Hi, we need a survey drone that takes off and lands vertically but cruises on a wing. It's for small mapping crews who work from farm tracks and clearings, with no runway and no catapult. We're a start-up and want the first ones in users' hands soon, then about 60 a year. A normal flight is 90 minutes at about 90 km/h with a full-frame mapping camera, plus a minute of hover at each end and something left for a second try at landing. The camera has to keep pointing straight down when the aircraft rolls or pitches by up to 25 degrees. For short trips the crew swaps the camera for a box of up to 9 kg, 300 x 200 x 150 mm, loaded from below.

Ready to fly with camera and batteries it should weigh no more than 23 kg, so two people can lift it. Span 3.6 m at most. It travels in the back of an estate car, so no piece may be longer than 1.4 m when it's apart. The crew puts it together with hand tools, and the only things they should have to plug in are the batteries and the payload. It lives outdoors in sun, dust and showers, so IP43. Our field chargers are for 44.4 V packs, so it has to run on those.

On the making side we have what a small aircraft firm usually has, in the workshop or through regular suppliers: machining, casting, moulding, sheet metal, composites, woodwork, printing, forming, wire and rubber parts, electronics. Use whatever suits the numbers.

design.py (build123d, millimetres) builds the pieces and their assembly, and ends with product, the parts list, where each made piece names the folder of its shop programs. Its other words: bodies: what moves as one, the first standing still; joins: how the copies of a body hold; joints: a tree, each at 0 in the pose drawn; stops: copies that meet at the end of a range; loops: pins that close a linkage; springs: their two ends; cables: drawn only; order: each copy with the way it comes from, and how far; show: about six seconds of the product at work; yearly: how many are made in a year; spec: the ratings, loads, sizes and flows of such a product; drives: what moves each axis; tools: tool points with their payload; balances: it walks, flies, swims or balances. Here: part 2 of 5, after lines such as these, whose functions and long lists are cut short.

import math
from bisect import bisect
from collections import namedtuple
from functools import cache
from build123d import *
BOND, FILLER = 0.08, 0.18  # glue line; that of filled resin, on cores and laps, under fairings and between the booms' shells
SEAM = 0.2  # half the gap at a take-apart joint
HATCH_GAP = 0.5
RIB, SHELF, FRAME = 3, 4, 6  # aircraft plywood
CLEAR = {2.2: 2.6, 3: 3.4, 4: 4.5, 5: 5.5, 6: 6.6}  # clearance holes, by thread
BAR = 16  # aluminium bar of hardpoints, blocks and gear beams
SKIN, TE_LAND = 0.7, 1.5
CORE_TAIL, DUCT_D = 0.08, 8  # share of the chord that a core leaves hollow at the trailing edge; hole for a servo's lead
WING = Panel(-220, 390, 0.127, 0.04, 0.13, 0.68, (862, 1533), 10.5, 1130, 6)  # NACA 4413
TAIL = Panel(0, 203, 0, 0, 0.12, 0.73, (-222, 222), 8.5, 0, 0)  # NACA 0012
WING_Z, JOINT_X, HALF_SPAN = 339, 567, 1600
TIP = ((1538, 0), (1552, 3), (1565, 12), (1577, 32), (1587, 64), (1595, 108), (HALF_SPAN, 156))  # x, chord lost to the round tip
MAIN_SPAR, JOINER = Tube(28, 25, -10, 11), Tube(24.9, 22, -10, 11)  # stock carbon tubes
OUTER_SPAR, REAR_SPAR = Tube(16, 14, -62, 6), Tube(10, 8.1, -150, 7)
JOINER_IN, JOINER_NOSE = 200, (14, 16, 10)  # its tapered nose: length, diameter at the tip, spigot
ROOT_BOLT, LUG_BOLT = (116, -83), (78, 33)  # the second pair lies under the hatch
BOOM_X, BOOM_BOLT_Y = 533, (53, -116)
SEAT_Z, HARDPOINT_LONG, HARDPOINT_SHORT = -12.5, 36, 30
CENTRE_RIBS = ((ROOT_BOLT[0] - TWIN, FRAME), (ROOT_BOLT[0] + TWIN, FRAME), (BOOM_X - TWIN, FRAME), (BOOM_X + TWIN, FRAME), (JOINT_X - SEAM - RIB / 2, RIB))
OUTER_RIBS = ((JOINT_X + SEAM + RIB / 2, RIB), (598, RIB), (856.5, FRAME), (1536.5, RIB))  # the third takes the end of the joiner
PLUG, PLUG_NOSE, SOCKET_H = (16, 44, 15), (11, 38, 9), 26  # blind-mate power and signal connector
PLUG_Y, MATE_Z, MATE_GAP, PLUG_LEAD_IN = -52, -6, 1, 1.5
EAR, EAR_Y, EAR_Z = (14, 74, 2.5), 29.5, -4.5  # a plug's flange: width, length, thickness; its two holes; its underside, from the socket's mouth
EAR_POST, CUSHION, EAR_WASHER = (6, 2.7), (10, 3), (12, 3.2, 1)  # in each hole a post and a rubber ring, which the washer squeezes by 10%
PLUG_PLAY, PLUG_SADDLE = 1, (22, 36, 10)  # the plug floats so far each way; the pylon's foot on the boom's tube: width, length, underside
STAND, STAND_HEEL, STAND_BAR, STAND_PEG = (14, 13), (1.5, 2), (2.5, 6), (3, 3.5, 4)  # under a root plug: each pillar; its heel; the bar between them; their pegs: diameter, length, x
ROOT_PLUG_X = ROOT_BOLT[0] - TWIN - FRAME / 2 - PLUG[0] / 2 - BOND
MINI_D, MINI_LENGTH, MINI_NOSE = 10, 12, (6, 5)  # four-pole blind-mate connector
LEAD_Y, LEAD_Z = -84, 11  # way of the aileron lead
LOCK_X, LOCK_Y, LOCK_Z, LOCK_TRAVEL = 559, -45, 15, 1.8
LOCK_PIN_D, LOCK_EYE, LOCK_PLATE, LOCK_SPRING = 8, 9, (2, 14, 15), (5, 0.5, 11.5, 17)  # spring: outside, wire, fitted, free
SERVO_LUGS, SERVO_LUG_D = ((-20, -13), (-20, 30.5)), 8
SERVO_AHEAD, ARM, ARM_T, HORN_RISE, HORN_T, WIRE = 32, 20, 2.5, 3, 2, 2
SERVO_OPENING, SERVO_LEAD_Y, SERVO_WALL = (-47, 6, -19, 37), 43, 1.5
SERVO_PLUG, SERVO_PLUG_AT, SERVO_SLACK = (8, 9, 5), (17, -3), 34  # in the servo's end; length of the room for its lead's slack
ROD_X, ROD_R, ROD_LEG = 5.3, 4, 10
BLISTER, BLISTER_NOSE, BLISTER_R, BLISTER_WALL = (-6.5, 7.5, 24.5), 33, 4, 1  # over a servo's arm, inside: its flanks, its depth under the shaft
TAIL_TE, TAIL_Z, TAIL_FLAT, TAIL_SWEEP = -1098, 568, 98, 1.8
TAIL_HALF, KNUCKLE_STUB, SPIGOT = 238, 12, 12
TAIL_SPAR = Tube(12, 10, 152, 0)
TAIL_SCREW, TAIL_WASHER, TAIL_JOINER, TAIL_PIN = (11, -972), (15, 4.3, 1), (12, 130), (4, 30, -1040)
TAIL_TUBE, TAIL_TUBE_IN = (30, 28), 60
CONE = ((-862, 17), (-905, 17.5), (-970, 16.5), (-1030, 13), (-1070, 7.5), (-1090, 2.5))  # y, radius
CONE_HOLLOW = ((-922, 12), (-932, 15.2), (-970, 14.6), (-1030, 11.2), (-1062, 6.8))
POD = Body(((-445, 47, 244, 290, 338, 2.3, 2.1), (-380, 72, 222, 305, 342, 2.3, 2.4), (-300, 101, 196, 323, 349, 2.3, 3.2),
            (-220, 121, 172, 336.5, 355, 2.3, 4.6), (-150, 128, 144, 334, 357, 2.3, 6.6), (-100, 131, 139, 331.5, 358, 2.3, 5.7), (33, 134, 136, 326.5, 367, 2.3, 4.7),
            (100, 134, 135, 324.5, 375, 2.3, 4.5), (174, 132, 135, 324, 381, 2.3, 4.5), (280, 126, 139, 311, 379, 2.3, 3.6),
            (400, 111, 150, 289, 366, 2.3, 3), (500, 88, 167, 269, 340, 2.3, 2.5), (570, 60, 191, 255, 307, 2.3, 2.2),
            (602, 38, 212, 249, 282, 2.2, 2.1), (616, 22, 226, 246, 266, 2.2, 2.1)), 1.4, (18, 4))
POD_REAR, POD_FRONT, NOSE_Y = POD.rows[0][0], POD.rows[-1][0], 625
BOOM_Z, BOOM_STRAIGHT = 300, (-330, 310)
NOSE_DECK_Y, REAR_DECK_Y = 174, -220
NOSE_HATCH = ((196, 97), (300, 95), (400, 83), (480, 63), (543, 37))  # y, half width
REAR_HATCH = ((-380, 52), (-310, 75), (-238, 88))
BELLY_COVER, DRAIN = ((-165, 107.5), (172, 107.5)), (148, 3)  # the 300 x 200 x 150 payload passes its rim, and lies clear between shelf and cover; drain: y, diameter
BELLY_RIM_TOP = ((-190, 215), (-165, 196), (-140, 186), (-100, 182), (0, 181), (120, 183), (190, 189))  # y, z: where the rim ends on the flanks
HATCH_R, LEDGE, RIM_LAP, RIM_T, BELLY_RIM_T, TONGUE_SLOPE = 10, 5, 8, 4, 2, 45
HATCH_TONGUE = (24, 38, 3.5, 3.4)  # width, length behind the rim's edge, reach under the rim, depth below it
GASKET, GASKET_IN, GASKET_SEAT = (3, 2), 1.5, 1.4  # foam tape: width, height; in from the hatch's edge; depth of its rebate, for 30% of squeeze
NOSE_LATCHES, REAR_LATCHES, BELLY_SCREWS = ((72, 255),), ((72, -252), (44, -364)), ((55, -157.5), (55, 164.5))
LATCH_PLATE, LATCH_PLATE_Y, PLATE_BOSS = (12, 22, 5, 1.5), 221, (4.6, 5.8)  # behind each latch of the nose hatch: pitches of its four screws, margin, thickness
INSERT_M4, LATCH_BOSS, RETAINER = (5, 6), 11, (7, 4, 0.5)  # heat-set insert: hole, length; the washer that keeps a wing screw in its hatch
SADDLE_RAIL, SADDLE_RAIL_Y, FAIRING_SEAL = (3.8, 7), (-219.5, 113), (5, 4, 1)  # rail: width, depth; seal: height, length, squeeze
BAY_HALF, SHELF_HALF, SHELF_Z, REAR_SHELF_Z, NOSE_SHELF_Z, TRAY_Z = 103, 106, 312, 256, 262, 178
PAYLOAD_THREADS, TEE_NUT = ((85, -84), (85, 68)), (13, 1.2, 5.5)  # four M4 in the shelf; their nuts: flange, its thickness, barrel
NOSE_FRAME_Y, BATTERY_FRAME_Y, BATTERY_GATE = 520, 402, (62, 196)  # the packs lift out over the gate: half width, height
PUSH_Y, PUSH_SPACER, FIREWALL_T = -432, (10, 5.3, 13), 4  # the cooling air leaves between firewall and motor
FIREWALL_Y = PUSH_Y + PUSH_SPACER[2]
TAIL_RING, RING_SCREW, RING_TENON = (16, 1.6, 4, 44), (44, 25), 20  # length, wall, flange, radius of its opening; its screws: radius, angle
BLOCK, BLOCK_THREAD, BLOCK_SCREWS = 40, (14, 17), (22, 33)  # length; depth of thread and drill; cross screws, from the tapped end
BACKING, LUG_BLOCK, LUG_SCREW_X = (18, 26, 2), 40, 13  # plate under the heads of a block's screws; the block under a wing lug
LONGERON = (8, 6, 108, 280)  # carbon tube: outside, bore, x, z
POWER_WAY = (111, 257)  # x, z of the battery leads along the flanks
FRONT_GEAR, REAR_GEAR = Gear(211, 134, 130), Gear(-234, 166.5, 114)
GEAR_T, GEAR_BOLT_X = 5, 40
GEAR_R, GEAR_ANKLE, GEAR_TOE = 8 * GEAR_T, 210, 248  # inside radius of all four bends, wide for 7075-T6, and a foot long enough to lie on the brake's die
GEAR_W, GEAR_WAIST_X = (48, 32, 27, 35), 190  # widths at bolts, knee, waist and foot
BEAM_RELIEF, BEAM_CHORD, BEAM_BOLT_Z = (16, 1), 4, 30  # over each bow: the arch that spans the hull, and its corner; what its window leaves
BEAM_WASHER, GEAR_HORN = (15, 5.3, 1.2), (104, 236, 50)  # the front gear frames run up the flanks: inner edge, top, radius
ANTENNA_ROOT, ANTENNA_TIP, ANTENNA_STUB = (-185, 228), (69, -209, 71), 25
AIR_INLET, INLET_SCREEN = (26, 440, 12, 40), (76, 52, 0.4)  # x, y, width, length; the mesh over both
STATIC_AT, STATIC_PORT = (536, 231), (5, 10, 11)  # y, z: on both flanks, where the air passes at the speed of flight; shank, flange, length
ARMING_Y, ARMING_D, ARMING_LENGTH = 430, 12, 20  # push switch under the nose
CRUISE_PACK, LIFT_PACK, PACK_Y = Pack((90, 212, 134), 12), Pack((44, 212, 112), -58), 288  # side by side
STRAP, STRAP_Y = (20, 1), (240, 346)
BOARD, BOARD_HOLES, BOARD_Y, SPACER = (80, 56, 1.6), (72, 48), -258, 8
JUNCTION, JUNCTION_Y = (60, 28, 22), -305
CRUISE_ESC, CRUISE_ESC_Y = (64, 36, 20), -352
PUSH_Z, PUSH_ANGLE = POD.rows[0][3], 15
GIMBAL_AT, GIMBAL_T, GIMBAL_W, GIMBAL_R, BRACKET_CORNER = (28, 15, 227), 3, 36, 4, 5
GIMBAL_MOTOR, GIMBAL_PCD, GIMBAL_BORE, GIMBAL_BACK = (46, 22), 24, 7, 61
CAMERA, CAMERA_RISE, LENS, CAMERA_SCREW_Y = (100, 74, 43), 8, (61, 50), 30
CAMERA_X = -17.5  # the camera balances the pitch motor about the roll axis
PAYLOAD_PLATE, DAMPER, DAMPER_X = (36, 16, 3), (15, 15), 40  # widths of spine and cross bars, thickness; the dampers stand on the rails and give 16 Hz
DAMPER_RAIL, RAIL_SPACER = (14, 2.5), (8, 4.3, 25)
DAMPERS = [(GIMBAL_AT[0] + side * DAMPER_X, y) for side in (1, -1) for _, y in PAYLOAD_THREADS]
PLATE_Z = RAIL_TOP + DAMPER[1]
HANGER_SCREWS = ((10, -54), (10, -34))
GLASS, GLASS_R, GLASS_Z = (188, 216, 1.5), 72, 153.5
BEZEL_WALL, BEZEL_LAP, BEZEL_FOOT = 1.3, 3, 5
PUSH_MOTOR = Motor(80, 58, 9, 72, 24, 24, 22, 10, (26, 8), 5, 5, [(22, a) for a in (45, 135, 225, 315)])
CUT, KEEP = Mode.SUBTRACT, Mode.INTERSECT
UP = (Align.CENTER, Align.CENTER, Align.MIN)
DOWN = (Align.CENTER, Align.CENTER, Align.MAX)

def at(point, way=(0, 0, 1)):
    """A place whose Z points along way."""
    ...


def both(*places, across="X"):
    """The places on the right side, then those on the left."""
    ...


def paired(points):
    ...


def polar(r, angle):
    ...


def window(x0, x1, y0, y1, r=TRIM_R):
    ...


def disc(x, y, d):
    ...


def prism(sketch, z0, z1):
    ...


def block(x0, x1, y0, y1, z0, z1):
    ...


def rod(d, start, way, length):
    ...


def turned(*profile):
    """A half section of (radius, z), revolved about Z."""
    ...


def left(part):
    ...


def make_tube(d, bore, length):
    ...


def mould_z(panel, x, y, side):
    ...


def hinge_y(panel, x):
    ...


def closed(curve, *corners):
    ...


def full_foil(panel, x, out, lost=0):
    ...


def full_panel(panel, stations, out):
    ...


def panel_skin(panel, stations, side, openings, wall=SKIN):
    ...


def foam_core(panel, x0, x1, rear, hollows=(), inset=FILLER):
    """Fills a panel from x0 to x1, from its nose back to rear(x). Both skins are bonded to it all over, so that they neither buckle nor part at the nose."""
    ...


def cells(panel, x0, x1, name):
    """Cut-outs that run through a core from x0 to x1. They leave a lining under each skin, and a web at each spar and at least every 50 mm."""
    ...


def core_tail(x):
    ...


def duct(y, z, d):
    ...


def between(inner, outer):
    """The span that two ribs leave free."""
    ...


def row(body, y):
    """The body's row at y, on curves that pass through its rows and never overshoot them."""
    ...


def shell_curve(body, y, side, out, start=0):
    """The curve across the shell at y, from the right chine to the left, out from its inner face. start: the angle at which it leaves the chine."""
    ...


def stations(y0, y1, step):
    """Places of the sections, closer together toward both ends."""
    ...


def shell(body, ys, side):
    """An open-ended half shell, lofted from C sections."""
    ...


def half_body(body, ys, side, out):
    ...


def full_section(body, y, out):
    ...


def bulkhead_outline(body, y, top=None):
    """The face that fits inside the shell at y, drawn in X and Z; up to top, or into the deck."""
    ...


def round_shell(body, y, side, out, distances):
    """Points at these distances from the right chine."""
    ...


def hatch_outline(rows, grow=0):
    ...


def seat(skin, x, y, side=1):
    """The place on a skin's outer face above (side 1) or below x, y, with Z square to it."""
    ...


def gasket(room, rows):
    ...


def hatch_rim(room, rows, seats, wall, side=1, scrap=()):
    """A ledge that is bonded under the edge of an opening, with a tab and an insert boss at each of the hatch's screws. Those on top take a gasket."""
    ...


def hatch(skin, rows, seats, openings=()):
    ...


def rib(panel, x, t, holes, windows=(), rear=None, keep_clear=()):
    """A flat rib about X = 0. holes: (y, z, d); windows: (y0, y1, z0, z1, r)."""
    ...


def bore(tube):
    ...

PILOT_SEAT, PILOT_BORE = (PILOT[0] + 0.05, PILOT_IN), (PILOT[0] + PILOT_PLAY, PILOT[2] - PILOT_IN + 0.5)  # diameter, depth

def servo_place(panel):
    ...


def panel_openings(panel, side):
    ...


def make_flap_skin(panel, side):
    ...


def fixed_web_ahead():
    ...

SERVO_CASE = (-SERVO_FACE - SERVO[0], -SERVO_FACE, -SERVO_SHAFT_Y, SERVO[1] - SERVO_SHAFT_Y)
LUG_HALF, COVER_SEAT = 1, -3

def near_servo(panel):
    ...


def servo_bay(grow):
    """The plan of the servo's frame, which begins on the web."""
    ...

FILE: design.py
@cache
def make_servo_frame(panel):
    """A box that is bonded to both skins, the web and the core, with a seat for the servo's lugs under its roof."""
    (x0, x1, y0, y1), bay = SERVO_CASE, servo_bay(0).bounding_box()
    near = lambda out: full_panel(panel, near_servo(panel), out).moved(servo_place(panel).inverse())
    with BuildSketch() as hollow:
        add(window(bay.min.X + SERVO_WALL, bay.max.X - SERVO_WALL, bay.min.Y + SERVO_WALL, bay.max.Y + 1, 0))
        add([window(bay.min.X, bay.max.X, y, y + 2, 0) for y in (y0 - 2.3, y1 + 0.3)], mode=CUT)
        with Locations(*SERVO_LUGS):
            Circle(SERVO_LUG_D / 2, mode=CUT)
        add(window(x0, x1, y0 - 0.3, y1 + 0.3, 0))
    with BuildPart() as p:
        add(prism(servo_bay(0), -30, 30))
        add(near(-BOND), mode=KEEP)
        add([Solid.extrude(face.moved(Pos(0, 0, -30)), (0, 0, 60)) & near(-1) for face in hollow.sketch.faces()], mode=CUT)
        add(block(bay.min.X + SERVO_WALL, bay.max.X - SERVO_WALL, bay.min.Y + SERVO_WALL, bay.max.Y + 1, -30, LUG_HALF), mode=CUT)
        add([rod(1.7, (x, y, 0), (0, 0, 1), 8.5) for x, y in SERVO_LUGS], mode=CUT)
        add(rod(DUCT_D, (bay.min.X - 1, *SERVO_PLUG_AT), (1, 0, 0), SERVO_WALL + 2), mode=CUT)
    return p.part


def servo_hollows(panel, lead_y):
    """In a core: the bay of the servo's frame, and beside it a room for the slack of the lead that runs along lead_y."""
    place, end = servo_place(panel), servo_bay(0).bounding_box().min.X
    slack = block(end - SERVO_SLACK, end + 1, SERVO_PLUG_AT[0] - 6, lead_y - place.position.Y + 4, -7, 7)
    return [shape.moved(place) for shape in (prism(servo_bay(FILLER), -40, 40), prism(window(*SERVO_OPENING), -40, 0), slack)]


@cache
def blister(grow):
    """The room that a servo's arm and pushrod need, rounded off toward the nose and open at the back."""
    (x0, x1, depth), rear = BLISTER, SERVO_OPENING[2] + 0.4 - (grow == 0)
    with BuildPart() as p:
        with BuildSketch(Plane.YZ):
            Ellipse(BLISTER_NOSE + grow, depth + grow + 1)
            add(window(rear, 0, -depth - grow - 1, 0, 0))
            add(window(rear, 50, -50, -LUG_HALF, 0), mode=KEEP)
        extrude(amount=20, both=True)
        extrude(Plane.XZ * window(x0 - grow, x1 + grow, -depth - grow, 10, BLISTER_R + grow), 50, both=True, mode=KEEP)
    return p.part


@cache
def make_servo_cover(panel):  # with a blister, which keeps rain and grass off the arm
    x0, x1, y0, y1 = SERVO_OPENING
    plan = window(x0 + 0.4, x1 - 0.4, y0 + 0.4, y1 - 0.4)
    clear, outside, inside = (full_panel(panel, near_servo(panel), out).moved(servo_place(panel).inverse()) for out in (SKIN + SEAM, SKIN, -0.3))
    with BuildPart() as p:
        add(prism(plan, -20, -LUG_HALF))
        add(inside, mode=CUT)
        with Locations(*[(x, y, -LUG_HALF) for x, y in SERVO_LUGS]):
            Cylinder(SERVO_LUG_D / 2 - 0.3, 18, align=DOWN)
        add(outside, mode=KEEP)
        add(blister(BLISTER_WALL) - inside - (clear & block(x1 - 0.9, 20, -50, 50, -30, 0)))
        add(blister(0), mode=CUT)
        with Locations(*[(x, y, COVER_SEAT) for x, y in SERVO_LUGS]):
            Cylinder(1.3, 10, mode=CUT)
            Cylinder(2.4, 18, align=DOWN, mode=CUT)
    return p.part


ROD_SPAN = math.hypot(SERVO_AHEAD, HORN_RISE)


def rod_place(panel):
    """At the pin of the servo's arm, -Y toward the horn."""
    return servo_place(panel) * Pos(0, 0, -ARM) * Rot(-math.degrees(math.atan2(HORN_RISE, SERVO_AHEAD)), 0, 0)


def make_pushrod():  # of fixed length: the neutral is trimmed in the autopilot
    with BuildPart() as p:
        with BuildLine() as path:
            FilletPolyline((ROD_X - ROD_LEG, 0), (ROD_X, 0), (ROD_X, -ROD_SPAN), (ROD_X - ROD_LEG, -ROD_SPAN), radius=ROD_R)
        with BuildSketch(Plane.YZ.offset(ROD_X - ROD_LEG)):
            Circle(WIRE / 2)
        sweep(path=path.line)
    return p.part


# ======================================================================== outer wing (the right one)

OUTER_SPAN = (JOINT_X + SEAM, TIP[0][0])


@cache
def make_outer_skin(side):
    return panel_skin(WING, OUTER_SPAN, side, panel_openings(WING, side))


@cache
def make_wing_tip():
    """A hollow cap with a peg for the outer spar."""
    root = TIP[0][0]
    with BuildPart() as p:
        add(Solid.make_loft([full_foil(WING, x, SKIN, lost) for x, lost in TIP]))
        add(Solid.make_loft([full_foil(WING, x, -0.5, 1.1 * lost + 2) for x, lost in TIP[:-2]]) & block(0, HALF_SPAN, WING.te + 22, 0, -20, 40), mode=CUT)
        add(full_panel(WING, (root, root + 2), 0) & block(0, HALF_SPAN, OUTER_SPAR.y - 8, OUTER_SPAR.y + 8, -20, 40))
        add(make_tube(OUTER_SPAR.bore - 0.15, OUTER_SPAR.bore - 3, 10).moved(at((root, OUTER_SPAR.y, OUTER_SPAR.z), (-1, 0, 0))))
    return p.part


def make_left_wing_tip():
    return left(make_wing_tip())


def make_left_outer_skin(side):
    return left(make_outer_skin(side))


def make_left_aileron_skin(side):
    return left(make_flap_skin(WING, side))


def make_left_servo_frame():
    return left(make_servo_frame(WING))


def make_left_servo_cover():
    return left(make_servo_cover(WING))


def on_web(panel, x):
    """Where a core in front of a control surface ends."""
    return hinge_y(panel, x) + fixed_web_ahead() + RIB / 2 + 0.15


def make_outer_rib(k):
    holes = [bore(OUTER_SPAR)]
    if k < 3:
        holes += [bore(JOINER), bore(REAR_SPAR), (LEAD_Y, LEAD_Z, DUCT_D if k else MINI_D + 0.1)]
    if k < 2:
        holes.append((LOCK_Y, LOCK_Z, LOCK_PIN_D + 0.1))
    return rib(WING, *OUTER_RIBS[k], holes)


@cache
def make_root_core():
    span = between(*OUTER_RIBS[1:3])
    return foam_core(WING, *span, core_tail, [*(duct(*bore(tube)) for tube in (OUTER_SPAR, JOINER, REAR_SPAR)), *cells(WING, *span, "root")])


@cache
def make_outer_core():
    span = between(*OUTER_RIBS[2:])
    return foam_core(WING, *span, lambda x: on_web(WING, x), [duct(*bore(OUTER_SPAR)), *cells(WING, *span, "outer"), *servo_hollows(WING, LEAD_Y)])


def make_joiner_nose():  # leads the joiner into the main spar
    (length, tip, spigot), r = JOINER_NOSE, JOINER.bore / 2 - 0.08
    return turned((tip / 2 - 1.5, -length), (tip / 2, -length), (JOINER.d / 2 - 0.15, -1), (JOINER.d / 2 - 0.15, 0), (r, 0), (r, spigot - 0.5), (r - 0.5, spigot), (r - 1.5, spigot), (r - 1.5, -2))


# ======================================================================== tail

TAIL_SLOPE = math.degrees(math.atan2(TAIL_Z - BOOM_Z, BOOM_X - TAIL_FLAT))
KINK = Pos(TAIL_FLAT, TAIL_TE + TAIL.chord / 2, TAIL_Z)
TAIL_PLACE = KINK * Rot(0, TAIL_SLOPE, 0) * Rot(0, 0, TAIL_SWEEP) * Pos(KNUCKLE_STUB + TAIL_HALF, -TAIL.chord / 2, 0)  # the right panel
TAIL_SCREW_SEAT = TAIL_Z + 11.5
TAIL_LEAD_Y = hinge_y(TAIL, 0) + SERVO_AHEAD + SERVO_LEAD_Y
TAIL_SPAR_HALF, TAIL_END = TAIL_HALF + 8, TAIL_HALF + BOND


def make_tail_skin(side):
    return panel_skin(TAIL, (-TAIL_HALF, TAIL_HALF), side, panel_openings(TAIL, side))


def make_tail_core():
    half = TAIL_END - SPIGOT - BOND
    return foam_core(TAIL, -half, half, lambda x: on_web(TAIL, x), [duct(*bore(TAIL_SPAR)), *cells(TAIL, -half, half, "tail"), *servo_hollows(TAIL, TAIL_LEAD_Y)])


def tail_spigot(end, depth):
    """The tongue that enters the panel's skins at its lower (end 1) or upper end; its hollow, depth further in; the spar's socket."""
    span = lambda a, b: sorted((end * (TAIL_END + a), end * (TAIL_END + b)))
    tongue = full_panel(TAIL, span(-SPIGOT, 0), -BOND) & block(-300, 300, 25, 250, -20, 20)
    hollow = (full_panel(TAIL, span(-SPIGOT - 1, depth), -1.3) & block(-300, 300, 35, 250, -20, 20)) - block(-300, 300, TAIL_SPAR.y - 9, TAIL_SPAR.y + 9, -20, 20)
    socket = rod(TAIL_SPAR.d + 0.2, (end * (TAIL_SPAR_HALF + 0.5), TAIL_SPAR.y, 0), (-end, 0, 0), 30)
    return [shape.moved(TAIL_PLACE) for shape in (tongue, hollow, socket)]


def knuckle_body(out, inset):
    mitre = TAIL._replace(thick=TAIL.thick / math.cos(math.radians(TAIL_SLOPE / 2)))
    return Solid.make_loft([full_foil(TAIL, 0, out).moved(Pos(SEAM + inset, TAIL_TE, TAIL_Z)),
                            full_foil(mitre, 0, out).moved(KINK * Rot(0, TAIL_SLOPE / 2, 0) * Pos(0, -TAIL.chord / 2, 0)),
                            full_foil(TAIL, -TAIL_END - inset, out).moved(TAIL_PLACE)], ruled=True)


def make_tail_knuckle(screw):
    """Half of the tail's flat top. The left one holds joiner and pin; they slide into the right one, which takes the screw."""
    tongue, hollow, socket = tail_spigot(-1, 2.5)
    (d, length), (pin_d, pin_length, pin_y), y = TAIL_JOINER, TAIL_PIN, TAIL_SCREW[1]
    play = 0.3 if screw else 0.1
    with BuildPart() as room:
        add(knuckle_body(-0.4, 1.5) & block(0, 200, TAIL_TE + 20, -800, 400, 600))
        add(block(0, length / 2 + 3, y - d / 2 - 2, y + d / 2 + 2, 500, 600), mode=CUT)
        add(block(0, pin_length / 2 + 3, pin_y - 4, pin_y + 4, 500, 600), mode=CUT)
        add(block(-TAIL_END - 14, 0, TAIL_SPAR.y - 9.5, TAIL_SPAR.y + 9.5, -20, 20).moved(TAIL_PLACE), mode=CUT)
    with BuildPart() as p:
        add(knuckle_body(SKIN, 0))
        add(tongue)
        add(room.part, mode=CUT)
        add([hollow, socket], mode=CUT)
        add(rod(d + play, (0, y, TAIL_Z), (1, 0, 0), length / 2 + 0.5), mode=CUT)
        add(rod(pin_d + play, (0, pin_y, TAIL_Z), (1, 0, 0), pin_length / 2 + 0.5), mode=CUT)
        if screw:
            with Locations((*TAIL_SCREW, TAIL_Z)):
                Cylinder(CLEAR[4] / 2, 20, align=UP, mode=CUT)
                Cylinder(CLEAR[4] / 2, d / 2 + 2, align=DOWN, mode=CUT)
            with Locations((*TAIL_SCREW, TAIL_SCREW_SEAT)):
                Cylinder(TAIL_WASHER[0] / 2 + 0.3, 5, align=UP, mode=CUT)
    return p.part


def make_left_tail_knuckle():
    return left(make_tail_knuckle(False))


def make_tail_joiner():
    d, length = TAIL_JOINER
    with BuildPart() as p:
        Cylinder(d / 2, length, rotation=(0, 90, 0))
        chamfer(p.edges().filter_by(GeomType.CIRCLE), 0.5)
        with Locations((TAIL_SCREW[0], 0)):
            Hole(2)
    return p.part


@cache
def make_tail_cone():
    """The right one: a socket for the tail tube that runs out to a point, and the root of the sloping panel."""
    tongue, hollow, socket = tail_spigot(1, 2)
    front, axis = CONE[0][0], Plane((BOOM_X, 0, BOOM_Z), (0, 1, 0), (0, 0, 1))
    with BuildPart() as p:
        with BuildSketch(axis):
            with BuildLine():
                Spline(CONE)
                Polyline(CONE[-1], (CONE[-1][0], 0), (front, 0), CONE[0])
            make_face()
        revolve(axis=Axis((BOOM_X, 0, BOOM_Z), (0, 1, 0)))
        add(full_panel(TAIL, (TAIL_END, TAIL_END + 21), SKIN).moved(TAIL_PLACE))
        add(tongue)
        add([hollow, socket], mode=CUT)
        add(rod(TAIL_TUBE[0] + 0.2, (BOOM_X, front, BOOM_Z), (0, -1, 0), TAIL_TUBE_IN), mode=CUT)
        bulb = turned((0, CONE_HOLLOW[0][0]), *((r, y) for y, r in CONE_HOLLOW), (0, CONE_HOLLOW[-1][0])).moved(at((BOOM_X, 0, BOOM_Z), (0, 1, 0)))
        add(bulb - block(0, TAIL_END + 13, TAIL_SPAR.y - 9, TAIL_SPAR.y + 9, -20, 20).moved(TAIL_PLACE), mode=CUT)
        add(block(TAIL_END - 1, TAIL_END + 20, TAIL_LEAD_Y - 10, TAIL_LEAD_Y + 10, -5, 5).moved(TAIL_PLACE), mode=CUT)
    return p.part


def make_left_tail_cone():
    return left(make_tail_cone())


# ======================================================================== pod

HULL_YS = stations(POD_REAR, POD_FRONT, 18)
NOSE_DECK_YS, REAR_DECK_YS = stations(NOSE_DECK_Y, POD_FRONT, 14), stations(POD_REAR, REAR_DECK_Y, 14)
BELLY_YS = stations(BELLY_COVER[0][0] - 20, BELLY_COVER[1][0] + 20, 14)
Hatch = namedtuple("Hatch", "rows ys side screws")
NOSE, REAR = Hatch(NOSE_HATCH, tuple(NOSE_DECK_YS), 1, NOSE_LATCHES), Hatch(REAR_HATCH, tuple(REAR_DECK_YS), 1, REAR_LATCHES)
BELLY = Hatch(BELLY_COVER, tuple(BELLY_YS), -1, BELLY_SCREWS)
GEAR_LEGS = paired([(GEAR_BOLT_X, gear.y) for gear in (FRONT_GEAR, REAR_GEAR)])


@cache
def hatch_shell(h):
    return shell(POD, h.ys, h.side)


@cache
def hatch_room(h):
    return half_body(POD, h.ys, h.side, 0)


@cache
def hatch_seats(h):
    return [seat(hatch_shell(h), x, y, h.side) for x, y in paired(h.screws)]


def on_flank(y, z):
    """The point of the right flank, and its normal."""
    return max(hull_shell().find_intersection_points(Axis((0, y, z), (1, 0, 0))), key=lambda hit: hit[0].X)


@cache
def antenna_place():
    """On the right flank, Z square to it."""
    point, normal = on_flank(*ANTENNA_ROOT)
    toward = Vector(ANTENNA_TIP) - point
    return Location(Plane(point, toward - normal * toward.dot(normal), normal))


@cache
def static_places():
    return both(at(*on_flank(*STATIC_AT)))


@cache
def arming_place():
    return seat(hull_shell(), 0, ARMING_Y, -1)


@cache
def hull_shell():
    return shell(POD, HULL_YS, -1)


def hull_openings():
    x, y, w, l = AIR_INLET
    return [hatch_outline(BELLY_COVER, HATCH_GAP), *(window(x - BAR / 2 - 1, x + BAR / 2 + 1, y - BAR / 2 - 1, y + BAR / 2 + 1) for x, y in GEAR_LEGS),
            *(window(side * x - w / 2, side * x + w / 2, y - l / 2, y + l / 2, w / 2 - 1) for side in (1, -1))]


def make_hull():
    with BuildPart() as p:
        add(hull_shell())
        add([prism(o, 100, 230) for o in hull_openings()], mode=CUT)
        with Locations(*both(antenna_place())):
            Cylinder(CLEAR[6] / 2, 12, mode=CUT)
        with Locations(*static_places()):
            Cylinder(STATIC_PORT[0] / 2 + 0.05, 12, mode=CUT)
        with Locations(arming_place()):
            Cylinder(ARMING_D / 2, 12, mode=CUT)
    return p.part


def make_inlet_screen():  # its meshes aren't drawn
    (w, l, t), y = INLET_SCREEN, AIR_INLET[1]
    room = half_body(POD, stations(y - l, y + l, 14), -1, 0)
    with BuildPart() as p:
        add(prism(window(-w / 2, w / 2, y - l / 2, y + l / 2), 100, 200))
        add(room.moved(Pos(0, 0, BOND)), mode=KEEP)
        add(room.moved(Pos(0, 0, BOND + t)), mode=CUT)
        with Locations(arming_place()):
            Cylinder(ARMING_D / 2 + 0.1, 12, mode=CUT)
    return p.part


def make_deck(h):
    with BuildPart() as p:
        add(hatch_shell(h))
        add(prism(hatch_outline(h.rows, HATCH_GAP), 200, 500), mode=CUT)
    return p.part


GLASS_PLACE = Pos(0, GIMBAL_AT[1], GLASS_Z)


def pane(grow):
    w, l = GLASS[0] / 2 + grow, GLASS[1] / 2 + grow
    return window(-w, w, -l, l, GLASS_R + grow)


def belly_openings():
    return [disc(0, *DRAIN), pane(1).moved(Pos(0, GIMBAL_AT[1]))]


def make_drain_screen():  # inside the belly cover; its meshes aren't drawn
    with BuildPart() as p:
        add(prism(disc(0, DRAIN[0], DRAIN[1] + 8), 100, 200))
        add(hatch_room(BELLY).moved(Pos(0, 0, BOND)), mode=KEEP)
        add(hatch_room(BELLY).moved(Pos(0, 0, BOND + INLET_SCREEN[2])), mode=CUT)
    return p.part


def make_window_bezel():  # stands on the belly cover, and takes the pane from below
    room = lambda rise: hatch_room(BELLY).moved(GLASS_PLACE.inverse() * Pos(0, 0, rise))
    ledge = GLASS[2] + BOND
    with BuildPart() as p:
        add(prism(pane(BEZEL_FOOT), -30, 20))
        add(room(1.5 * BEZEL_WALL), mode=CUT)
        add(prism(pane(0.5 + BEZEL_WALL), -30, ledge + BEZEL_WALL))
        add([prism(pane(0.5), -31, ledge), prism(pane(-BEZEL_LAP), 0, 21)], mode=CUT)
        add(room(BOND), mode=KEEP)
    return p.part


def make_glass():
    with BuildPart() as p:
        extrude(pane(0), GLASS[2])
    return p.part


@cache
def latch_plate_seats():
    (across, along, *_), x = LATCH_PLATE, NOSE_LATCHES[0][0]
    return both(*(seat(hatch_shell(NOSE), x + u * across / 2, LATCH_PLATE_Y + v * along / 2) for u in (1, -1) for v in (1, -1)))


def make_pod_hatch(h):
    with BuildPart() as p:
        add(hatch(hatch_shell(h), h.rows, hatch_seats(h), belly_openings() if h == BELLY else []))
        if h == NOSE:
            with Locations(*latch_plate_seats()):
                Cylinder(CLEAR[2.2] / 2, 12, mode=CUT)
    return p.part


@cache
def make_latch_plate():
    """The right one. It stiffens the nose hatch behind its wing screw."""
    (across, along, margin, t), x = LATCH_PLATE, NOSE_LATCHES[0][0]
    with BuildPart() as p:
        add(prism(window(x - across / 2 - margin, x + across / 2 + margin, LATCH_PLATE_Y - along / 2 - margin, LATCH_PLATE_Y + along / 2 + margin, margin), 300, 400))
        add(hatch_room(NOSE).moved(Pos(0, 0, -BOND)), mode=KEEP)
        add(hatch_room(NOSE).moved(Pos(0, 0, -BOND - t)), mode=CUT)
        with Locations(*[place * Pos(0, 0, -POD.wall - t / 2) for place in latch_plate_seats()[:4]]):
            Cylinder(PLATE_BOSS[0] / 2, PLATE_BOSS[1] - t / 2, align=DOWN)
            Cylinder(0.85, 20, mode=CUT)
    return p.part


def make_pod_rim(h):
    above = Solid.extrude(Face(Wire.make_polygon([(-150, y, z) for y, z in (*BELLY_RIM_TOP, (250, 400), (-250, 400))])), (300, 0, 0))
    scrap = [above, half_body(POD, h.ys, -1, -BELLY_RIM_T), block(-150, 150, NOSE_DECK_Y - BOND, 250, 100, 400)] if h == BELLY else []
    return hatch_rim(hatch_room(h), h.rows, hatch_seats(h), POD.wall, h.side, scrap)


def make_pod_gasket(h):
    return gasket(hatch_room(h), h.rows)


def make_hatch_tongue():  # a stiff wedge that bears on the rim's lower edge, and draws the front of the nose hatch down on its gasket
    ledge, (width, length, reach, depth) = NOSE_HATCH[-1][0] - LEDGE, HATCH_TONGUE
    lowered = lambda drop: hatch_room(NOSE).moved(Pos(0, 0, -drop))
    rim_edge, rise = shell_curve(POD, ledge, 1, 0).moved(Pos(0, 0, -RIM_T)), Vector(0, 0, 100)
    ramp = Vector(0, *polar(length, -TONGUE_SLOPE))
    with BuildPart() as p:
        add(lowered(BOND) & block(-width / 2, width / 2, ledge - length, ledge + reach, 200, 400))
        add(lowered(RIM_T + depth), mode=CUT)
        add(Solid.extrude(Face(closed(rim_edge, rim_edge @ 1 + rise, rim_edge @ 0 + rise)).moved(Pos(-ramp / 2)), ramp), mode=CUT)
    return p.part


NOSE_LAP_YS, REAR_LAP_YS = stations(NOSE_DECK_Y + FRAME + 1, 545, 20), stations(FIREWALL_Y + FIREWALL_T + TAIL_RING[0] + 1, REAR_DECK_Y - FRAME - 1, 14)


def under_wing(x, y):
    return WING_Z + mould_z(WING, x, max(y, WING.te + TE_LAND), -1) - SKIN


def saddle_top(y):
    """The outer edge of the saddle rail's top, one squeezed gasket under the wing."""
    x = shell_curve(POD, y, -1, -FILLER).position_at(0).X
    return Vector(x, y, under_wing(x - SADDLE_RAIL[0] / 2, y) - GASKET_SEAT)


@cache
def make_saddle_rail():  # stiffens the right edge of the hull under the wing, and carries its gasket
    (width, depth), sections = SADDLE_RAIL, []
    for y in stations(*SADDLE_RAIL_Y, 16):
        top, low = saddle_top(y), round_shell(POD, y, -1, -FILLER, (1, depth))
        sections.append(Wire.make_polygon([top, *low, low[1] - Vector(1, 0, 0), top - Vector(width, 0, 1.5), top - Vector(width, 0, 0)]))
    return Solid.make_loft(sections)


@cache
def make_saddle_gasket():
    w, h = GASKET
    return Solid.make_loft([Wire.make_polygon([saddle_top(y) + Vector(-0.4 - u, 0, v) for u, v in ((0, 0), (0, h), (w, h), (w, 0))]) for y in stations(*SADDLE_RAIL_Y, 16)])


def make_fairing_seal(seam, toward):
    """Foam tape inside a fairing's edge, which presses on the bulkhead that lies toward +Y (1) or -Y."""
    height, length, squeeze = FAIRING_SEAL
    ys = sorted((seam + toward * squeeze, seam - toward * (length - squeeze)))
    with BuildPart() as p:
        add(half_body(POD, ys, 1, -BOND))
        add(half_body(POD, (ys[0] - 1, ys[1] + 1), 1, -BOND - height), mode=CUT)
        add(block(-150, 150, ys[0] - 2, ys[1] + 2, 300, row(POD, seam)[3] + 0.5 if toward > 0 else WING_Z + 2), mode=CUT)
    return p.part


def make_fairing(y0, y1, *scrap):
    """The deck, carried on over the wing until it runs out in its skin."""
    with BuildPart() as p:
        add(shell(POD, stations(y0, y1, 20), 1))
        add([full_panel(WING, (-150, 0, 150), SKIN + FILLER).moved(Pos(0, 0, WING_Z)), *scrap], mode=CUT)
    return max(p.solids(), key=lambda s: s.volume)


def make_front_fairing():
    with BuildSketch() as feather:  # its edge ends blunt
        Rectangle(240, 400)
        with Locations((0, 260)):
            Ellipse(160, 159, mode=CUT)
    return make_fairing(60, NOSE_DECK_Y - 2 * SEAM, block(-150, 150, 0, 115, 300, WING_Z), prism(feather.sketch, WING_Z + 2, 400))


def make_rear_fairing():
    with BuildSketch() as feather:  # its edge ends blunt
        Rectangle(300, 300)
        Ellipse(119, 67, mode=CUT)
    return make_fairing(REAR_DECK_Y + 2 * SEAM, -130, block(-150, 150, -230, -120, 300, WING_Z + 0.3), prism(feather.sketch, 300, 400).moved(Pos(0, REAR_DECK_Y - 6, 0)))


NOSE_Z, PITOT = POD.rows[-1][3], (6, 30, 22)  # pitot: diameter, length ahead of the nose and behind it


def make_nose_cap():
    upper, lower = (shell_curve(POD, POD_FRONT, side, POD.wall - 0.2) for side in (1, -1))
    rim = [p - Vector(0, POD_FRONT, NOSE_Z) for p in (*(upper @ (k / 8) for k in range(8)), *(lower @ (1 - k / 8) for k in range(8)))]
    depth = NOSE_Y - POD_FRONT
    ring = lambda share, ahead: Wire([Edge.make_spline([p * share + Vector(0, BOND + depth * ahead, 0) for p in rim], periodic=True)])
    with BuildPart() as p:
        add(Solid.make_loft([ring(1, 0), ring(0.8, 0.42), ring(0.55, 0.76), ring(0.25, 1)]))
        add(rod(PITOT[0] + 0.2, (0, -1, 0), (0, 1, 0), depth + 2), mode=CUT)
    return p.part


def frame(y, toward, top=None, windows=(), holes=(), t=FRAME):
    """A bulkhead that fits the pod at y and is t thick toward +Y (1) or -Y. windows: (x0, x1, z0, z1, r); holes: (x, z, d)."""
    with BuildPart() as p:
        with BuildSketch(Plane.XZ.offset(-y)):
            add(bulkhead_outline(POD, y, top))
            for x0, x1, z0, z1, r in windows:
                add([window(x0, x1, z0, z1, r), window(-x1, -x0, z0, z1, r)], mode=CUT)
            for x, z, d in holes:
                with Locations((x, z), (-x, z)):
                    Circle(d / 2, mode=CUT)
        extrude(amount=-toward * t)
    return p.part

def beam_hole(gear):
    return GEAR_BOLT_X, gear.top + BEAM_BOLT_Z, CLEAR[5]


def rail_notch(y):
    top = saddle_top(y)
    return top.X - SADDLE_RAIL[0] - 0.7, 150, row(POD, y)[3] - SADDLE_RAIL[1] - 1, 360, 0


LONGERON_HOLE = (*LONGERON[2:], LONGERON[0] + 0.1)
POWER_WINDOW = (POWER_WAY[0] - 5, POWER_WAY[0] + 5, POWER_WAY[1] - 11, POWER_WAY[1] + 11, 4)
LONGERON_LENGTH = NOSE_DECK_Y - REAR_DECK_Y + 2 * FRAME
SHELF_TOP, TONGUE = SHELF_Z + SHELF, 45
FEED_X, FEED_Z = (56.5, 63.5), SHELF_TOP + 8.5  # where the lift leads run to the wing's plugs
BEAM_HALF, LUG_SCREW_Z = CENTRE_RIBS[0][0] - FRAME / 2 - 1, WING_Z - BAR / 2  # the wing frames' beams rise into the wing, between its first ribs
FRONT_SHOULDER, REAR_SHOULDER = WING_Z + SEAT_Z - 0.5, WING_Z + SEAT_Z + 3
PACK_SIDES = (LIFT_PACK.x - LIFT_PACK.size[0] / 2, CRUISE_PACK.x + CRUISE_PACK.size[0] / 2)
TRAY_HALF = 3 - PACK_SIDES[0]
FRONT_WING_FRAME_Y, REAR_WING_FRAME_Y = LUG_BOLT[1] - BAR / 2, ROOT_BOLT[1] - BAR / 2  # their front faces


def make_nose_frame():
    return frame(NOSE_FRAME_Y, -1, NOSE_SHELF_Z, [(-45, 45, 200, NOSE_SHELF_Z - 14, 20), (70, 100, NOSE_SHELF_Z - 6, 300, 0)])


def make_battery_frame():
    half, sill = BATTERY_GATE
    return frame(BATTERY_FRAME_Y, -1, NOSE_SHELF_Z, [(-TONGUE - 0.1, TONGUE + 0.1, TRAY_Z, TRAY_Z + SHELF + 0.3, 0), (-half, half, sill, 300, 8)], [(18, 165, 14), (82, 236, 24)])


def make_gear_frame(ahead):
    """One on each face of the front gear beam. They carry the tray, and lead the gear's load up both flanks."""
    (inner, top, r), tray = GEAR_HORN, TRAY_HALF + 1
    return frame(FRONT_GEAR.y + (BAR / 2 + FRAME if ahead else -BAR / 2), -1, top, [(-tray, tray, TRAY_Z, 300, 0), (-inner, inner, TRAY_Z + SHELF, 330, r)], [beam_hole(FRONT_GEAR), (14, 158, 20)])


def make_front_bulkhead():
    return frame(NOSE_DECK_Y + FRAME, -1, None, [(-94, 94, TRAY_Z + 14, SHELF_Z - 6, 20), (-TONGUE - 0.1, TONGUE + 0.1, TRAY_Z, TRAY_Z + SHELF + 0.3, 0), POWER_WINDOW,
                                                 (-84, 84, SHELF_TOP + 2, SHELF_TOP + 14, 5), (-70, 70, 149, TRAY_Z - 10, 9)], [LONGERON_HOLE])


def wing_frame(y, shoulder, holes, *windows):
    """An arch over the payload bay; the avionics shelf lies under its beam, in a groove of each leg."""
    return frame(y, 1, WING_Z, [(-BAY_HALF, BAY_HALF, 100, SHELF_Z, 0), (-SHELF_HALF - 0.1, SHELF_HALF + 0.1, SHELF_Z - 0.1, SHELF_TOP, 0), (-150, 150, 100, 215, 0), (BEAM_HALF, 150, shoulder, 360, 0),
                                rail_notch(y), POWER_WINDOW, (-46, 46, SHELF_TOP + 3, SHELF_TOP + 13, 4), *windows], [LONGERON_HOLE, *holes])


LUG_SCREWS = [(LUG_BOLT[0] + side * LUG_SCREW_X, LUG_SCREW_Z, CLEAR[4]) for side in (1, -1)]


def make_front_wing_frame():
    return wing_frame(FRONT_WING_FRAME_Y - FRAME, FRONT_SHOULDER, LUG_SCREWS)


def make_frame_doubler():
    """Bonded behind the front wing frame: takes the lug block's screws, and leads their load round the corner into the leg."""
    inner, leg, under, foot = LUG_BOLT[0] - LUG_BLOCK / 2 - 2, (SHELF_HALF + 0.5, SHELF_HALF + 18), SHELF_TOP + 0.5, LONGERON[3] + 8
    with BuildPart() as p:
        with BuildSketch(Plane.XZ) as s:
            Polygon((inner, under), (leg[0], under), (leg[0], foot), (leg[1], foot), (leg[1], FRONT_SHOULDER), (BEAM_HALF, FRONT_SHOULDER), (BEAM_HALF, WING_Z), (inner, WING_Z), align=None)
            fillet(s.vertices(), 1)
            with Locations(*[screw[:2] for screw in LUG_SCREWS]):
                Circle(CLEAR[4] / 2, mode=CUT)
        extrude(amount=BACKING[2] / 2, both=True)
    return p.part


def make_rear_wing_frame():
    return wing_frame(REAR_WING_FRAME_Y - FRAME, REAR_SHOULDER, [(ROOT_BOLT[0], WING_Z + SEAT_Z - s, CLEAR[4]) for s in BLOCK_SCREWS], (FEED_X[0] - 4.5, FEED_X[1] + 4.5, FEED_Z - 4.5, FEED_Z + 4.5, 4))


REAR_GEAR_HOLES = [beam_hole(REAR_GEAR), (0, 230, 30), (40, 232, 26), (74, 234, 22)]


def make_rear_bulkhead():
    return frame(REAR_DECK_Y - FRAME, 1, None, [(-96, 96, REAR_SHELF_Z, SHELF_Z - 6, 0), (-80, 80, SHELF_TOP + 3, SHELF_TOP + 19, 6)], [LONGERON_HOLE, *REAR_GEAR_HOLES])


def make_rear_gear_frame():
    """With the rear bulkhead it clamps the rear gear beam; the rear shelf ties their tops."""
    return frame(REAR_GEAR.y - BAR / 2 - FRAME, 1, REAR_SHELF_Z, holes=REAR_GEAR_HOLES)


PUSH_SCREWS = [(polar(r, a)[0], PUSH_Z + polar(r, a)[1]) for r, a in PUSH_MOTOR.holes]
RING_SCREWS = paired([(polar(*RING_SCREW)[0], PUSH_Z + side * polar(*RING_SCREW)[1]) for side in (1, -1)])
RING_Y, SIDE_VENT, RING_SILL = FIREWALL_Y + FIREWALL_T, (-31, PUSH_Z, 19), REAR_SHELF_Z + SHELF + 4
LEAD_BUSH, PHASE_D = (22, 1.5, 12), 5  # in the left side vent: flange, its thickness, bore; each of the motor's three 10 AWG leads


def make_firewall():
    screws = [*((x, z, CLEAR[PUSH_MOTOR.screw]) for x, z in PUSH_SCREWS[::3]), *((x, z, CLEAR[4]) for x, z in RING_SCREWS[:2])]
    return frame(FIREWALL_Y, 1, None, [(-18, 18, PUSH_Z + 23, PUSH_Z + 40, 8), (-18, 18, PUSH_Z - 46, PUSH_Z - 27, 9)], [*screws, (0, PUSH_Z, 27), SIDE_VENT], t=FIREWALL_T)


def ring_opening(grow):
    """In X and Z, clear of the bosses."""
    with BuildSketch() as s:
        add(disc(0, PUSH_Z, 2 * (TAIL_RING[3] + grow)))
        add(window(-60, 60, 200, RING_SILL - grow, 0), mode=CUT)
        with Locations(*RING_SCREWS):
            Circle(LATCH_BOSS / 2 - grow, mode=CUT)
    return s.sketch


def make_tail_ring():
    """Follows the taper of hull and deck, and is bonded to both. The firewall is screwed to its back and bears on it under thrust."""
    length, wall, flange, _ = TAIL_RING
    taper = lambda y0, y1, out: Solid.make_loft([full_section(POD, y, out) for y in (y0, (y0 + y1) / 2, y1)])
    with BuildPart() as p:
        add(taper(RING_Y, RING_Y + length, -FILLER))
        add(taper(RING_Y + flange, RING_Y + length + 1, -FILLER - wall), mode=CUT)
        extrude(Plane.XZ.offset(1 - RING_Y) * ring_opening(0), -flange - 2, mode=CUT)
        add([rod(LATCH_BOSS - 1, (x, RING_Y + flange, z), (0, 1, 0), INSERT_M4[1] + 2 - flange) for x, z in RING_SCREWS])
        add([rod(INSERT_M4[0], (x, RING_Y - 1, z), (0, 1, 0), INSERT_M4[1] + 4) for x, z in RING_SCREWS], mode=CUT)
        add(block(-RING_TENON - 0.15, RING_TENON + 0.15, RING_Y - 1, RING_Y + flange + 1, REAR_SHELF_Z - 0.1, REAR_SHELF_Z + SHELF + 0.1), mode=CUT)
    return p.part


def make_outlet_screen():  # on the firewall's front; its meshes aren't drawn
    with BuildPart() as p:
        with BuildSketch(Plane.XZ.offset(-RING_Y)):
            add(ring_opening(-0.7))
            add([*(disc(x, z, 10) for x, z in PUSH_SCREWS), disc(*SIDE_VENT[:2], LEAD_BUSH[0] + 0.5)], mode=CUT)
        extrude(amount=-INLET_SCREEN[2])
    return p.part


def make_lead_bush():
    (flange, t, bore), r = LEAD_BUSH, SIDE_VENT[2] / 2 - BOND
    return turned((bore / 2, -FIREWALL_T - 1), (r, -FIREWALL_T - 1), (r, 0), (flange / 2, 0), (flange / 2, t), (bore / 2, t))


def shelf(z, outline, windows=(), holes=()):
    """A level plate on z. outline: (half width, y) from rear to front."""
    with BuildPart() as p:
        with BuildSketch(Plane.XY.offset(z)):
            Polygon(*outline, *((-x, y) for x, y in outline[::-1]), align=None)
            for x0, x1, y0, y1, r in windows:
                add([window(x0, x1, y0, y1, r), window(-x1, -x0, y0, y1, r)], mode=CUT)
            for x, y, d in holes:
                with Locations((x, y), (-x, y)):
                    Circle(d / 2, mode=CUT)
        extrude(amount=SHELF)
    return p.part


def make_avionics_shelf():
    return shelf(SHELF_Z, [(SHELF_HALF, REAR_DECK_Y), (SHELF_HALF, NOSE_DECK_Y)], [(-72, 72, -167, -108, 12), (-70, 70, -18, 12, 10), (-60, 60, 29, 78, 10), (-84, 84, 96, 160, 14)],
                 [*((x, y, TEE_NUT[2]) for x, y in PAYLOAD_THREADS), *((ROOT_PLUG_X + STAND_PEG[2], PLUG_Y + side * EAR_Y, STAND_PEG[0] + 0.2) for side in (1, -1))])


def make_battery_tray():
    rear, front, side = NOSE_DECK_Y + FRAME, BATTERY_FRAME_Y - FRAME, TRAY_HALF
    slots = [(abs(x) - 0.5, abs(x) + 4, y - STRAP[0] / 2 - 1, y + STRAP[0] / 2 + 1, 0) for x in PACK_SIDES for y in STRAP_Y]
    return shelf(TRAY_Z, [(TONGUE, rear - FRAME), (TONGUE, rear), (side, rear), (side, front - 36), (side - 10, front), (TONGUE, front), (TONGUE, front + FRAME)],
                 [*slots, (-42, 42, 232, 282, 14), (-42, 42, 296, 376, 14)])


def make_nose_shelf():
    half, rear = BATTERY_GATE[0], BATTERY_FRAME_Y - FRAME
    return shelf(NOSE_SHELF_Z, [(half, rear + 27), (half, rear), (half + 28, rear), (half + 28, rear + 16), (half - 10, rear + 60), (30, NOSE_FRAME_Y)], [(-20, 20, 440, 480, 19)])


UNIT_LUGS = ((CRUISE_ESC[0] / 2 + 5, CRUISE_ESC_Y), (JUNCTION[0] / 2 + 5, JUNCTION_Y))


def make_rear_shelf():
    holes = [(x, y, CLEAR[3]) for x, y in (*((BOARD_HOLES[0] / 2, BOARD_Y + side * BOARD_HOLES[1] / 2) for side in (1, -1)), *UNIT_LUGS)]
    shoulder = RING_Y + TAIL_RING[2] + BOND
    return shelf(REAR_SHELF_Z, [(RING_TENON, RING_Y + 0.5), (RING_TENON, shoulder), (RING_TENON + 6, shoulder), (52, -365), (86, -280), (90, REAR_DECK_Y)], [(-28, 28, BOARD_Y - 20, BOARD_Y + 20, 12)], holes)


def make_root_block():
    """M6 and a hollow dowel in its end, which faces +Z at the origin, and two M4 across."""
    with BuildPart() as p:
        Box(BAR, BAR, BLOCK, align=DOWN)
        add([rod(d, (0, 0, 0), (0, 0, -1), depth) for d, depth in zip((6, 5), BLOCK_THREAD)], mode=CUT)
        add([rod(4, (0, -BAR / 2, -s), (0, 1, 0), BAR) for s in BLOCK_SCREWS], mode=CUT)
        Hole(PILOT_SEAT[0] / 2, PILOT_SEAT[1])
    return p.part


BEAM_SPAN, BEAM_WINDOW = 2 * GEAR_BOLT_X - BAR, BLOCK - BEAM_RELIEF[0] - 2 * BEAM_CHORD  # between the legs; the window's height
BEAM_WINDOW_Z = (BEAM_RELIEF[0] + BLOCK) / 2


def make_gear_beam():
    """Its legs pass the hull and stand on the bow, on Z = 0. It takes the bow's bending from leg to leg."""
    with BuildPart() as p:
        with BuildSketch(Plane.XZ):
            add(window(-BEAM_SPAN / 2 - BAR, BEAM_SPAN / 2 + BAR, 0, BLOCK, 0))
            add(window(-BEAM_SPAN / 2, BEAM_SPAN / 2, -BAR, *BEAM_RELIEF), mode=CUT)
            with Locations((0, BEAM_WINDOW_Z)):
                SlotOverall(BEAM_SPAN, BEAM_WINDOW, mode=CUT)
            with Locations(*paired([(GEAR_BOLT_X, BEAM_BOLT_Z)])):
                Circle(CLEAR[5] / 2, mode=CUT)
        extrude(amount=BAR / 2, both=True)
        add([rod(d, (side * GEAR_BOLT_X, 0, 0), (0, 0, 1), depth) for side in (1, -1) for d, depth in zip((6, 5), BLOCK_THREAD)], mode=CUT)
    return p.part


def make_lug_block():
    """Lies along X, with M6 through its top, which is at the origin, and two M4 across."""
    with BuildPart() as p:
        Box(LUG_BLOCK, BAR, BAR, align=DOWN)
        Hole(3)
        add([rod(4, (side * LUG_SCREW_X, -BAR / 2, -BAR / 2), (0, 1, 0), BAR) for side in (1, -1)], mode=CUT)
    return p.part


def make_backing_plate():  # spreads the load of a block's screws on the plywood
    with BuildPart() as p:
        with BuildSketch(Plane.XZ):
            RectangleRounded(*BACKING[:2], 2)
            with GridLocations(0, BLOCK_SCREWS[1] - BLOCK_SCREWS[0], 1, 2):
                Circle(CLEAR[4] / 2, mode=CUT)
        extrude(amount=BACKING[2] / 2, both=True)
    return p.part


def make_plug_cushion():  # centres a power plug on its post, and yields as the plug finds its socket
    return make_tube(CUSHION[0], EAR_POST[0], CUSHION[1])


def ear_posts(ledge):
    """The two posts that stand on a ledge and carry the washers over a plug's flange, and the pilot holes of their screws."""
    d, h = EAR_POST
    return [ledge * rod(d, (0, side * EAR_Y, 0), (0, 0, 1), h) for side in (1, -1)], [ledge * rod(2.3, (0, side * EAR_Y, h), (0, 0, -1), 7) for side in (1, -1)]


def make_plug_stand():
    """Pegged and bonded to the shelf, on Z = 0. A root plug's flange lies on its two pillars, which lean over the payload's nut."""
    (w, l), (heel, rise), (bar, low), (peg, peg_length, peg_x) = STAND, STAND_HEEL, STAND_BAR, STAND_PEG
    ledge, inner = WING_Z + MATE_Z + EAR_Z - SHELF_TOP, PLUG[0] / 2 + PLUG_PLAY
    posts, pilots = ear_posts(Pos(0, 0, ledge))
    with BuildPart() as p:
        with BuildSketch(Plane.XZ.offset(EAR_Y), Plane.XZ.offset(-EAR_Y)):
            Polygon((-heel, 0), (inner + bar, 0), (inner + bar, low), (w / 2, ledge), (-w / 2, ledge), (-w / 2, rise + w / 2 - heel), (-heel, rise), align=None)
        extrude(amount=l / 2, both=True)
        add([block(inner, inner + bar, -EAR_Y, EAR_Y, 0, low), *posts])
        add([turned((0, 0), (peg / 2, 0), (peg / 2, 0.5 - peg_length), (peg / 2 - 0.5, -peg_length), (0, -peg_length)).moved(Pos(peg_x, side * EAR_Y)) for side in (1, -1)])
        add(pilots, mode=CUT)
    return p.part


def gear_line(gear):
    """The corners of a bow's middle line, from the left toe to the right one."""
    right = [(gear.knee, gear.top - GEAR_T / 2), (GEAR_ANKLE, GEAR_T / 2), (GEAR_TOE, GEAR_T / 2)]
    return [*((-x, z) for x, z in right[::-1]), *right]


def gear_widths(gear):
    """X and half width of a bow in plan, from its bolt to the middle of its round foot. It is widest where it bends most."""
    return [(x, w / 2) for x, w in zip((GEAR_BOLT_X + 8, gear.knee, GEAR_WAIST_X, GEAR_TOE - GEAR_W[3] / 2), GEAR_W)]


def make_gear(gear):
    edge = [*((-x, y) for x, y in gear_widths(gear)[::-1]), *gear_widths(gear)]
    with BuildPart() as p:
        with BuildLine(Plane.XZ) as path:
            FilletPolyline(*gear_line(gear), radius=GEAR_R + GEAR_T / 2)
        with BuildSketch(Plane((-GEAR_TOE, 0, GEAR_T / 2), (0, 1, 0), (1, 0, 0))):
            Rectangle(GEAR_W[0] + 2, GEAR_T)
        sweep(path=path.line)
        with BuildSketch():
            Polygon(*edge[::-1], *((x, -y) for x, y in edge), align=None)
            with Locations((edge[0][0], 0), (edge[-1][0], 0)):
                Circle(GEAR_W[3] / 2)
        extrude(amount=gear.top + 1, mode=KEEP)
        with Locations((GEAR_BOLT_X, 0, gear.top), (-GEAR_BOLT_X, 0, gear.top)):
            Hole(CLEAR[6] / 2)
    return p.part


def make_power_board():
    with BuildPart() as p:
        with BuildSketch():
            RectangleRounded(*BOARD[:2], 3)
            with GridLocations(*BOARD_HOLES, 2, 2):
                Circle(1.6, mode=CUT)
        extrude(amount=BOARD[2])
    return p.part



GIMBAL_HOLES = [polar(GIMBAL_PCD / 2, a) for a in (45, 135, 225, 315)]
CRADLE_X = CAMERA_X + CAMERA[0] / 2
YOKE_X = CRADLE_X + GIMBAL_T + GIMBAL_MOTOR[1]  # inner face of the yoke's leg
HANGER_Y = -GIMBAL_BACK - GIMBAL_MOTOR[1]  # front face of the hanger's leg
HANGER_TOP, HANGER_REACH = PLATE_Z - GIMBAL_AT[2], -26
HANGER_TAPS = [(GIMBAL_AT[0] + x, GIMBAL_AT[1] + y) for x, y in paired(HANGER_SCREWS)]


def make_payload_plate():
    """Lies on the dampers; should they ever tear, it comes to rest on their rails."""
    (spine, bar, t), (x, y, _), (rear, front) = PAYLOAD_PLATE, GIMBAL_AT, (y for _, y in PAYLOAD_THREADS)
    with BuildPart() as p:
        with BuildSketch() as s:
            add(window(x - spine / 2, x + spine / 2, rear, front, 0))
            with Locations((x, rear), (x, front)):
                SlotCenterToCenter(2 * DAMPER_X, bar)
            fillet(s.vertices().filter_by(lambda v: abs(abs(v.X - x) - spine / 2) < 0.01), 8)
            add([window(x - 10, x + 10, y0, y1, 9) for y0, y1 in ((rear + 2, y - 60), (y - 26, y + 14))], mode=CUT)
            with Locations(*DAMPERS):
                Circle(CLEAR[4] / 2, mode=CUT)
            with Locations(*HANGER_TAPS):
                Circle(1.5, mode=CUT)
        extrude(amount=t)
    return p.part


def make_damper_rail():
    (width, t), half = DAMPER_RAIL, PAYLOAD_THREADS[0][0]
    with BuildPart() as p:
        with BuildSketch():
            SlotCenterToCenter(2 * half, width)
            with Locations(*[(x, 0) for x in (half, -half, DAMPERS[0][0], DAMPERS[-1][0])]):
                Circle(CLEAR[4] / 2, mode=CUT)
        extrude(amount=-t)
    return p.part


def bracket(length_a, length_b):
    """A bent strip: leg a runs from the corner's outside along +X, leg b along +Y."""
    t = GIMBAL_T
    with BuildPart() as p:
        with BuildSketch() as s:
            Polygon((0, 0), (length_a, 0), (length_a, t), (t, t), (t, length_b), (0, length_b), align=None)
            fillet(s.vertices().sort_by_distance((0, 0))[0], GIMBAL_R + t)
            fillet(s.vertices().sort_by_distance((t, t))[0], GIMBAL_R)
        extrude(amount=GIMBAL_W / 2, both=True)
        fillet(p.edges().filter_by(Axis.X).group_by(Axis.Y)[-1] + p.edges().filter_by(Axis.Y).group_by(Axis.X)[-1], BRACKET_CORNER)
    return p.part


def motor_face(along):
    return [(along, 0, GIMBAL_BORE), *((along + u, v, CLEAR[3]) for u, v in GIMBAL_HOLES)]


# Each bracket: its place about the platform's middle, its legs, and the holes in leg a (x, z, d) and leg b (y, z, d).
Bracket = namedtuple("Bracket", "place a b holes_a holes_b")
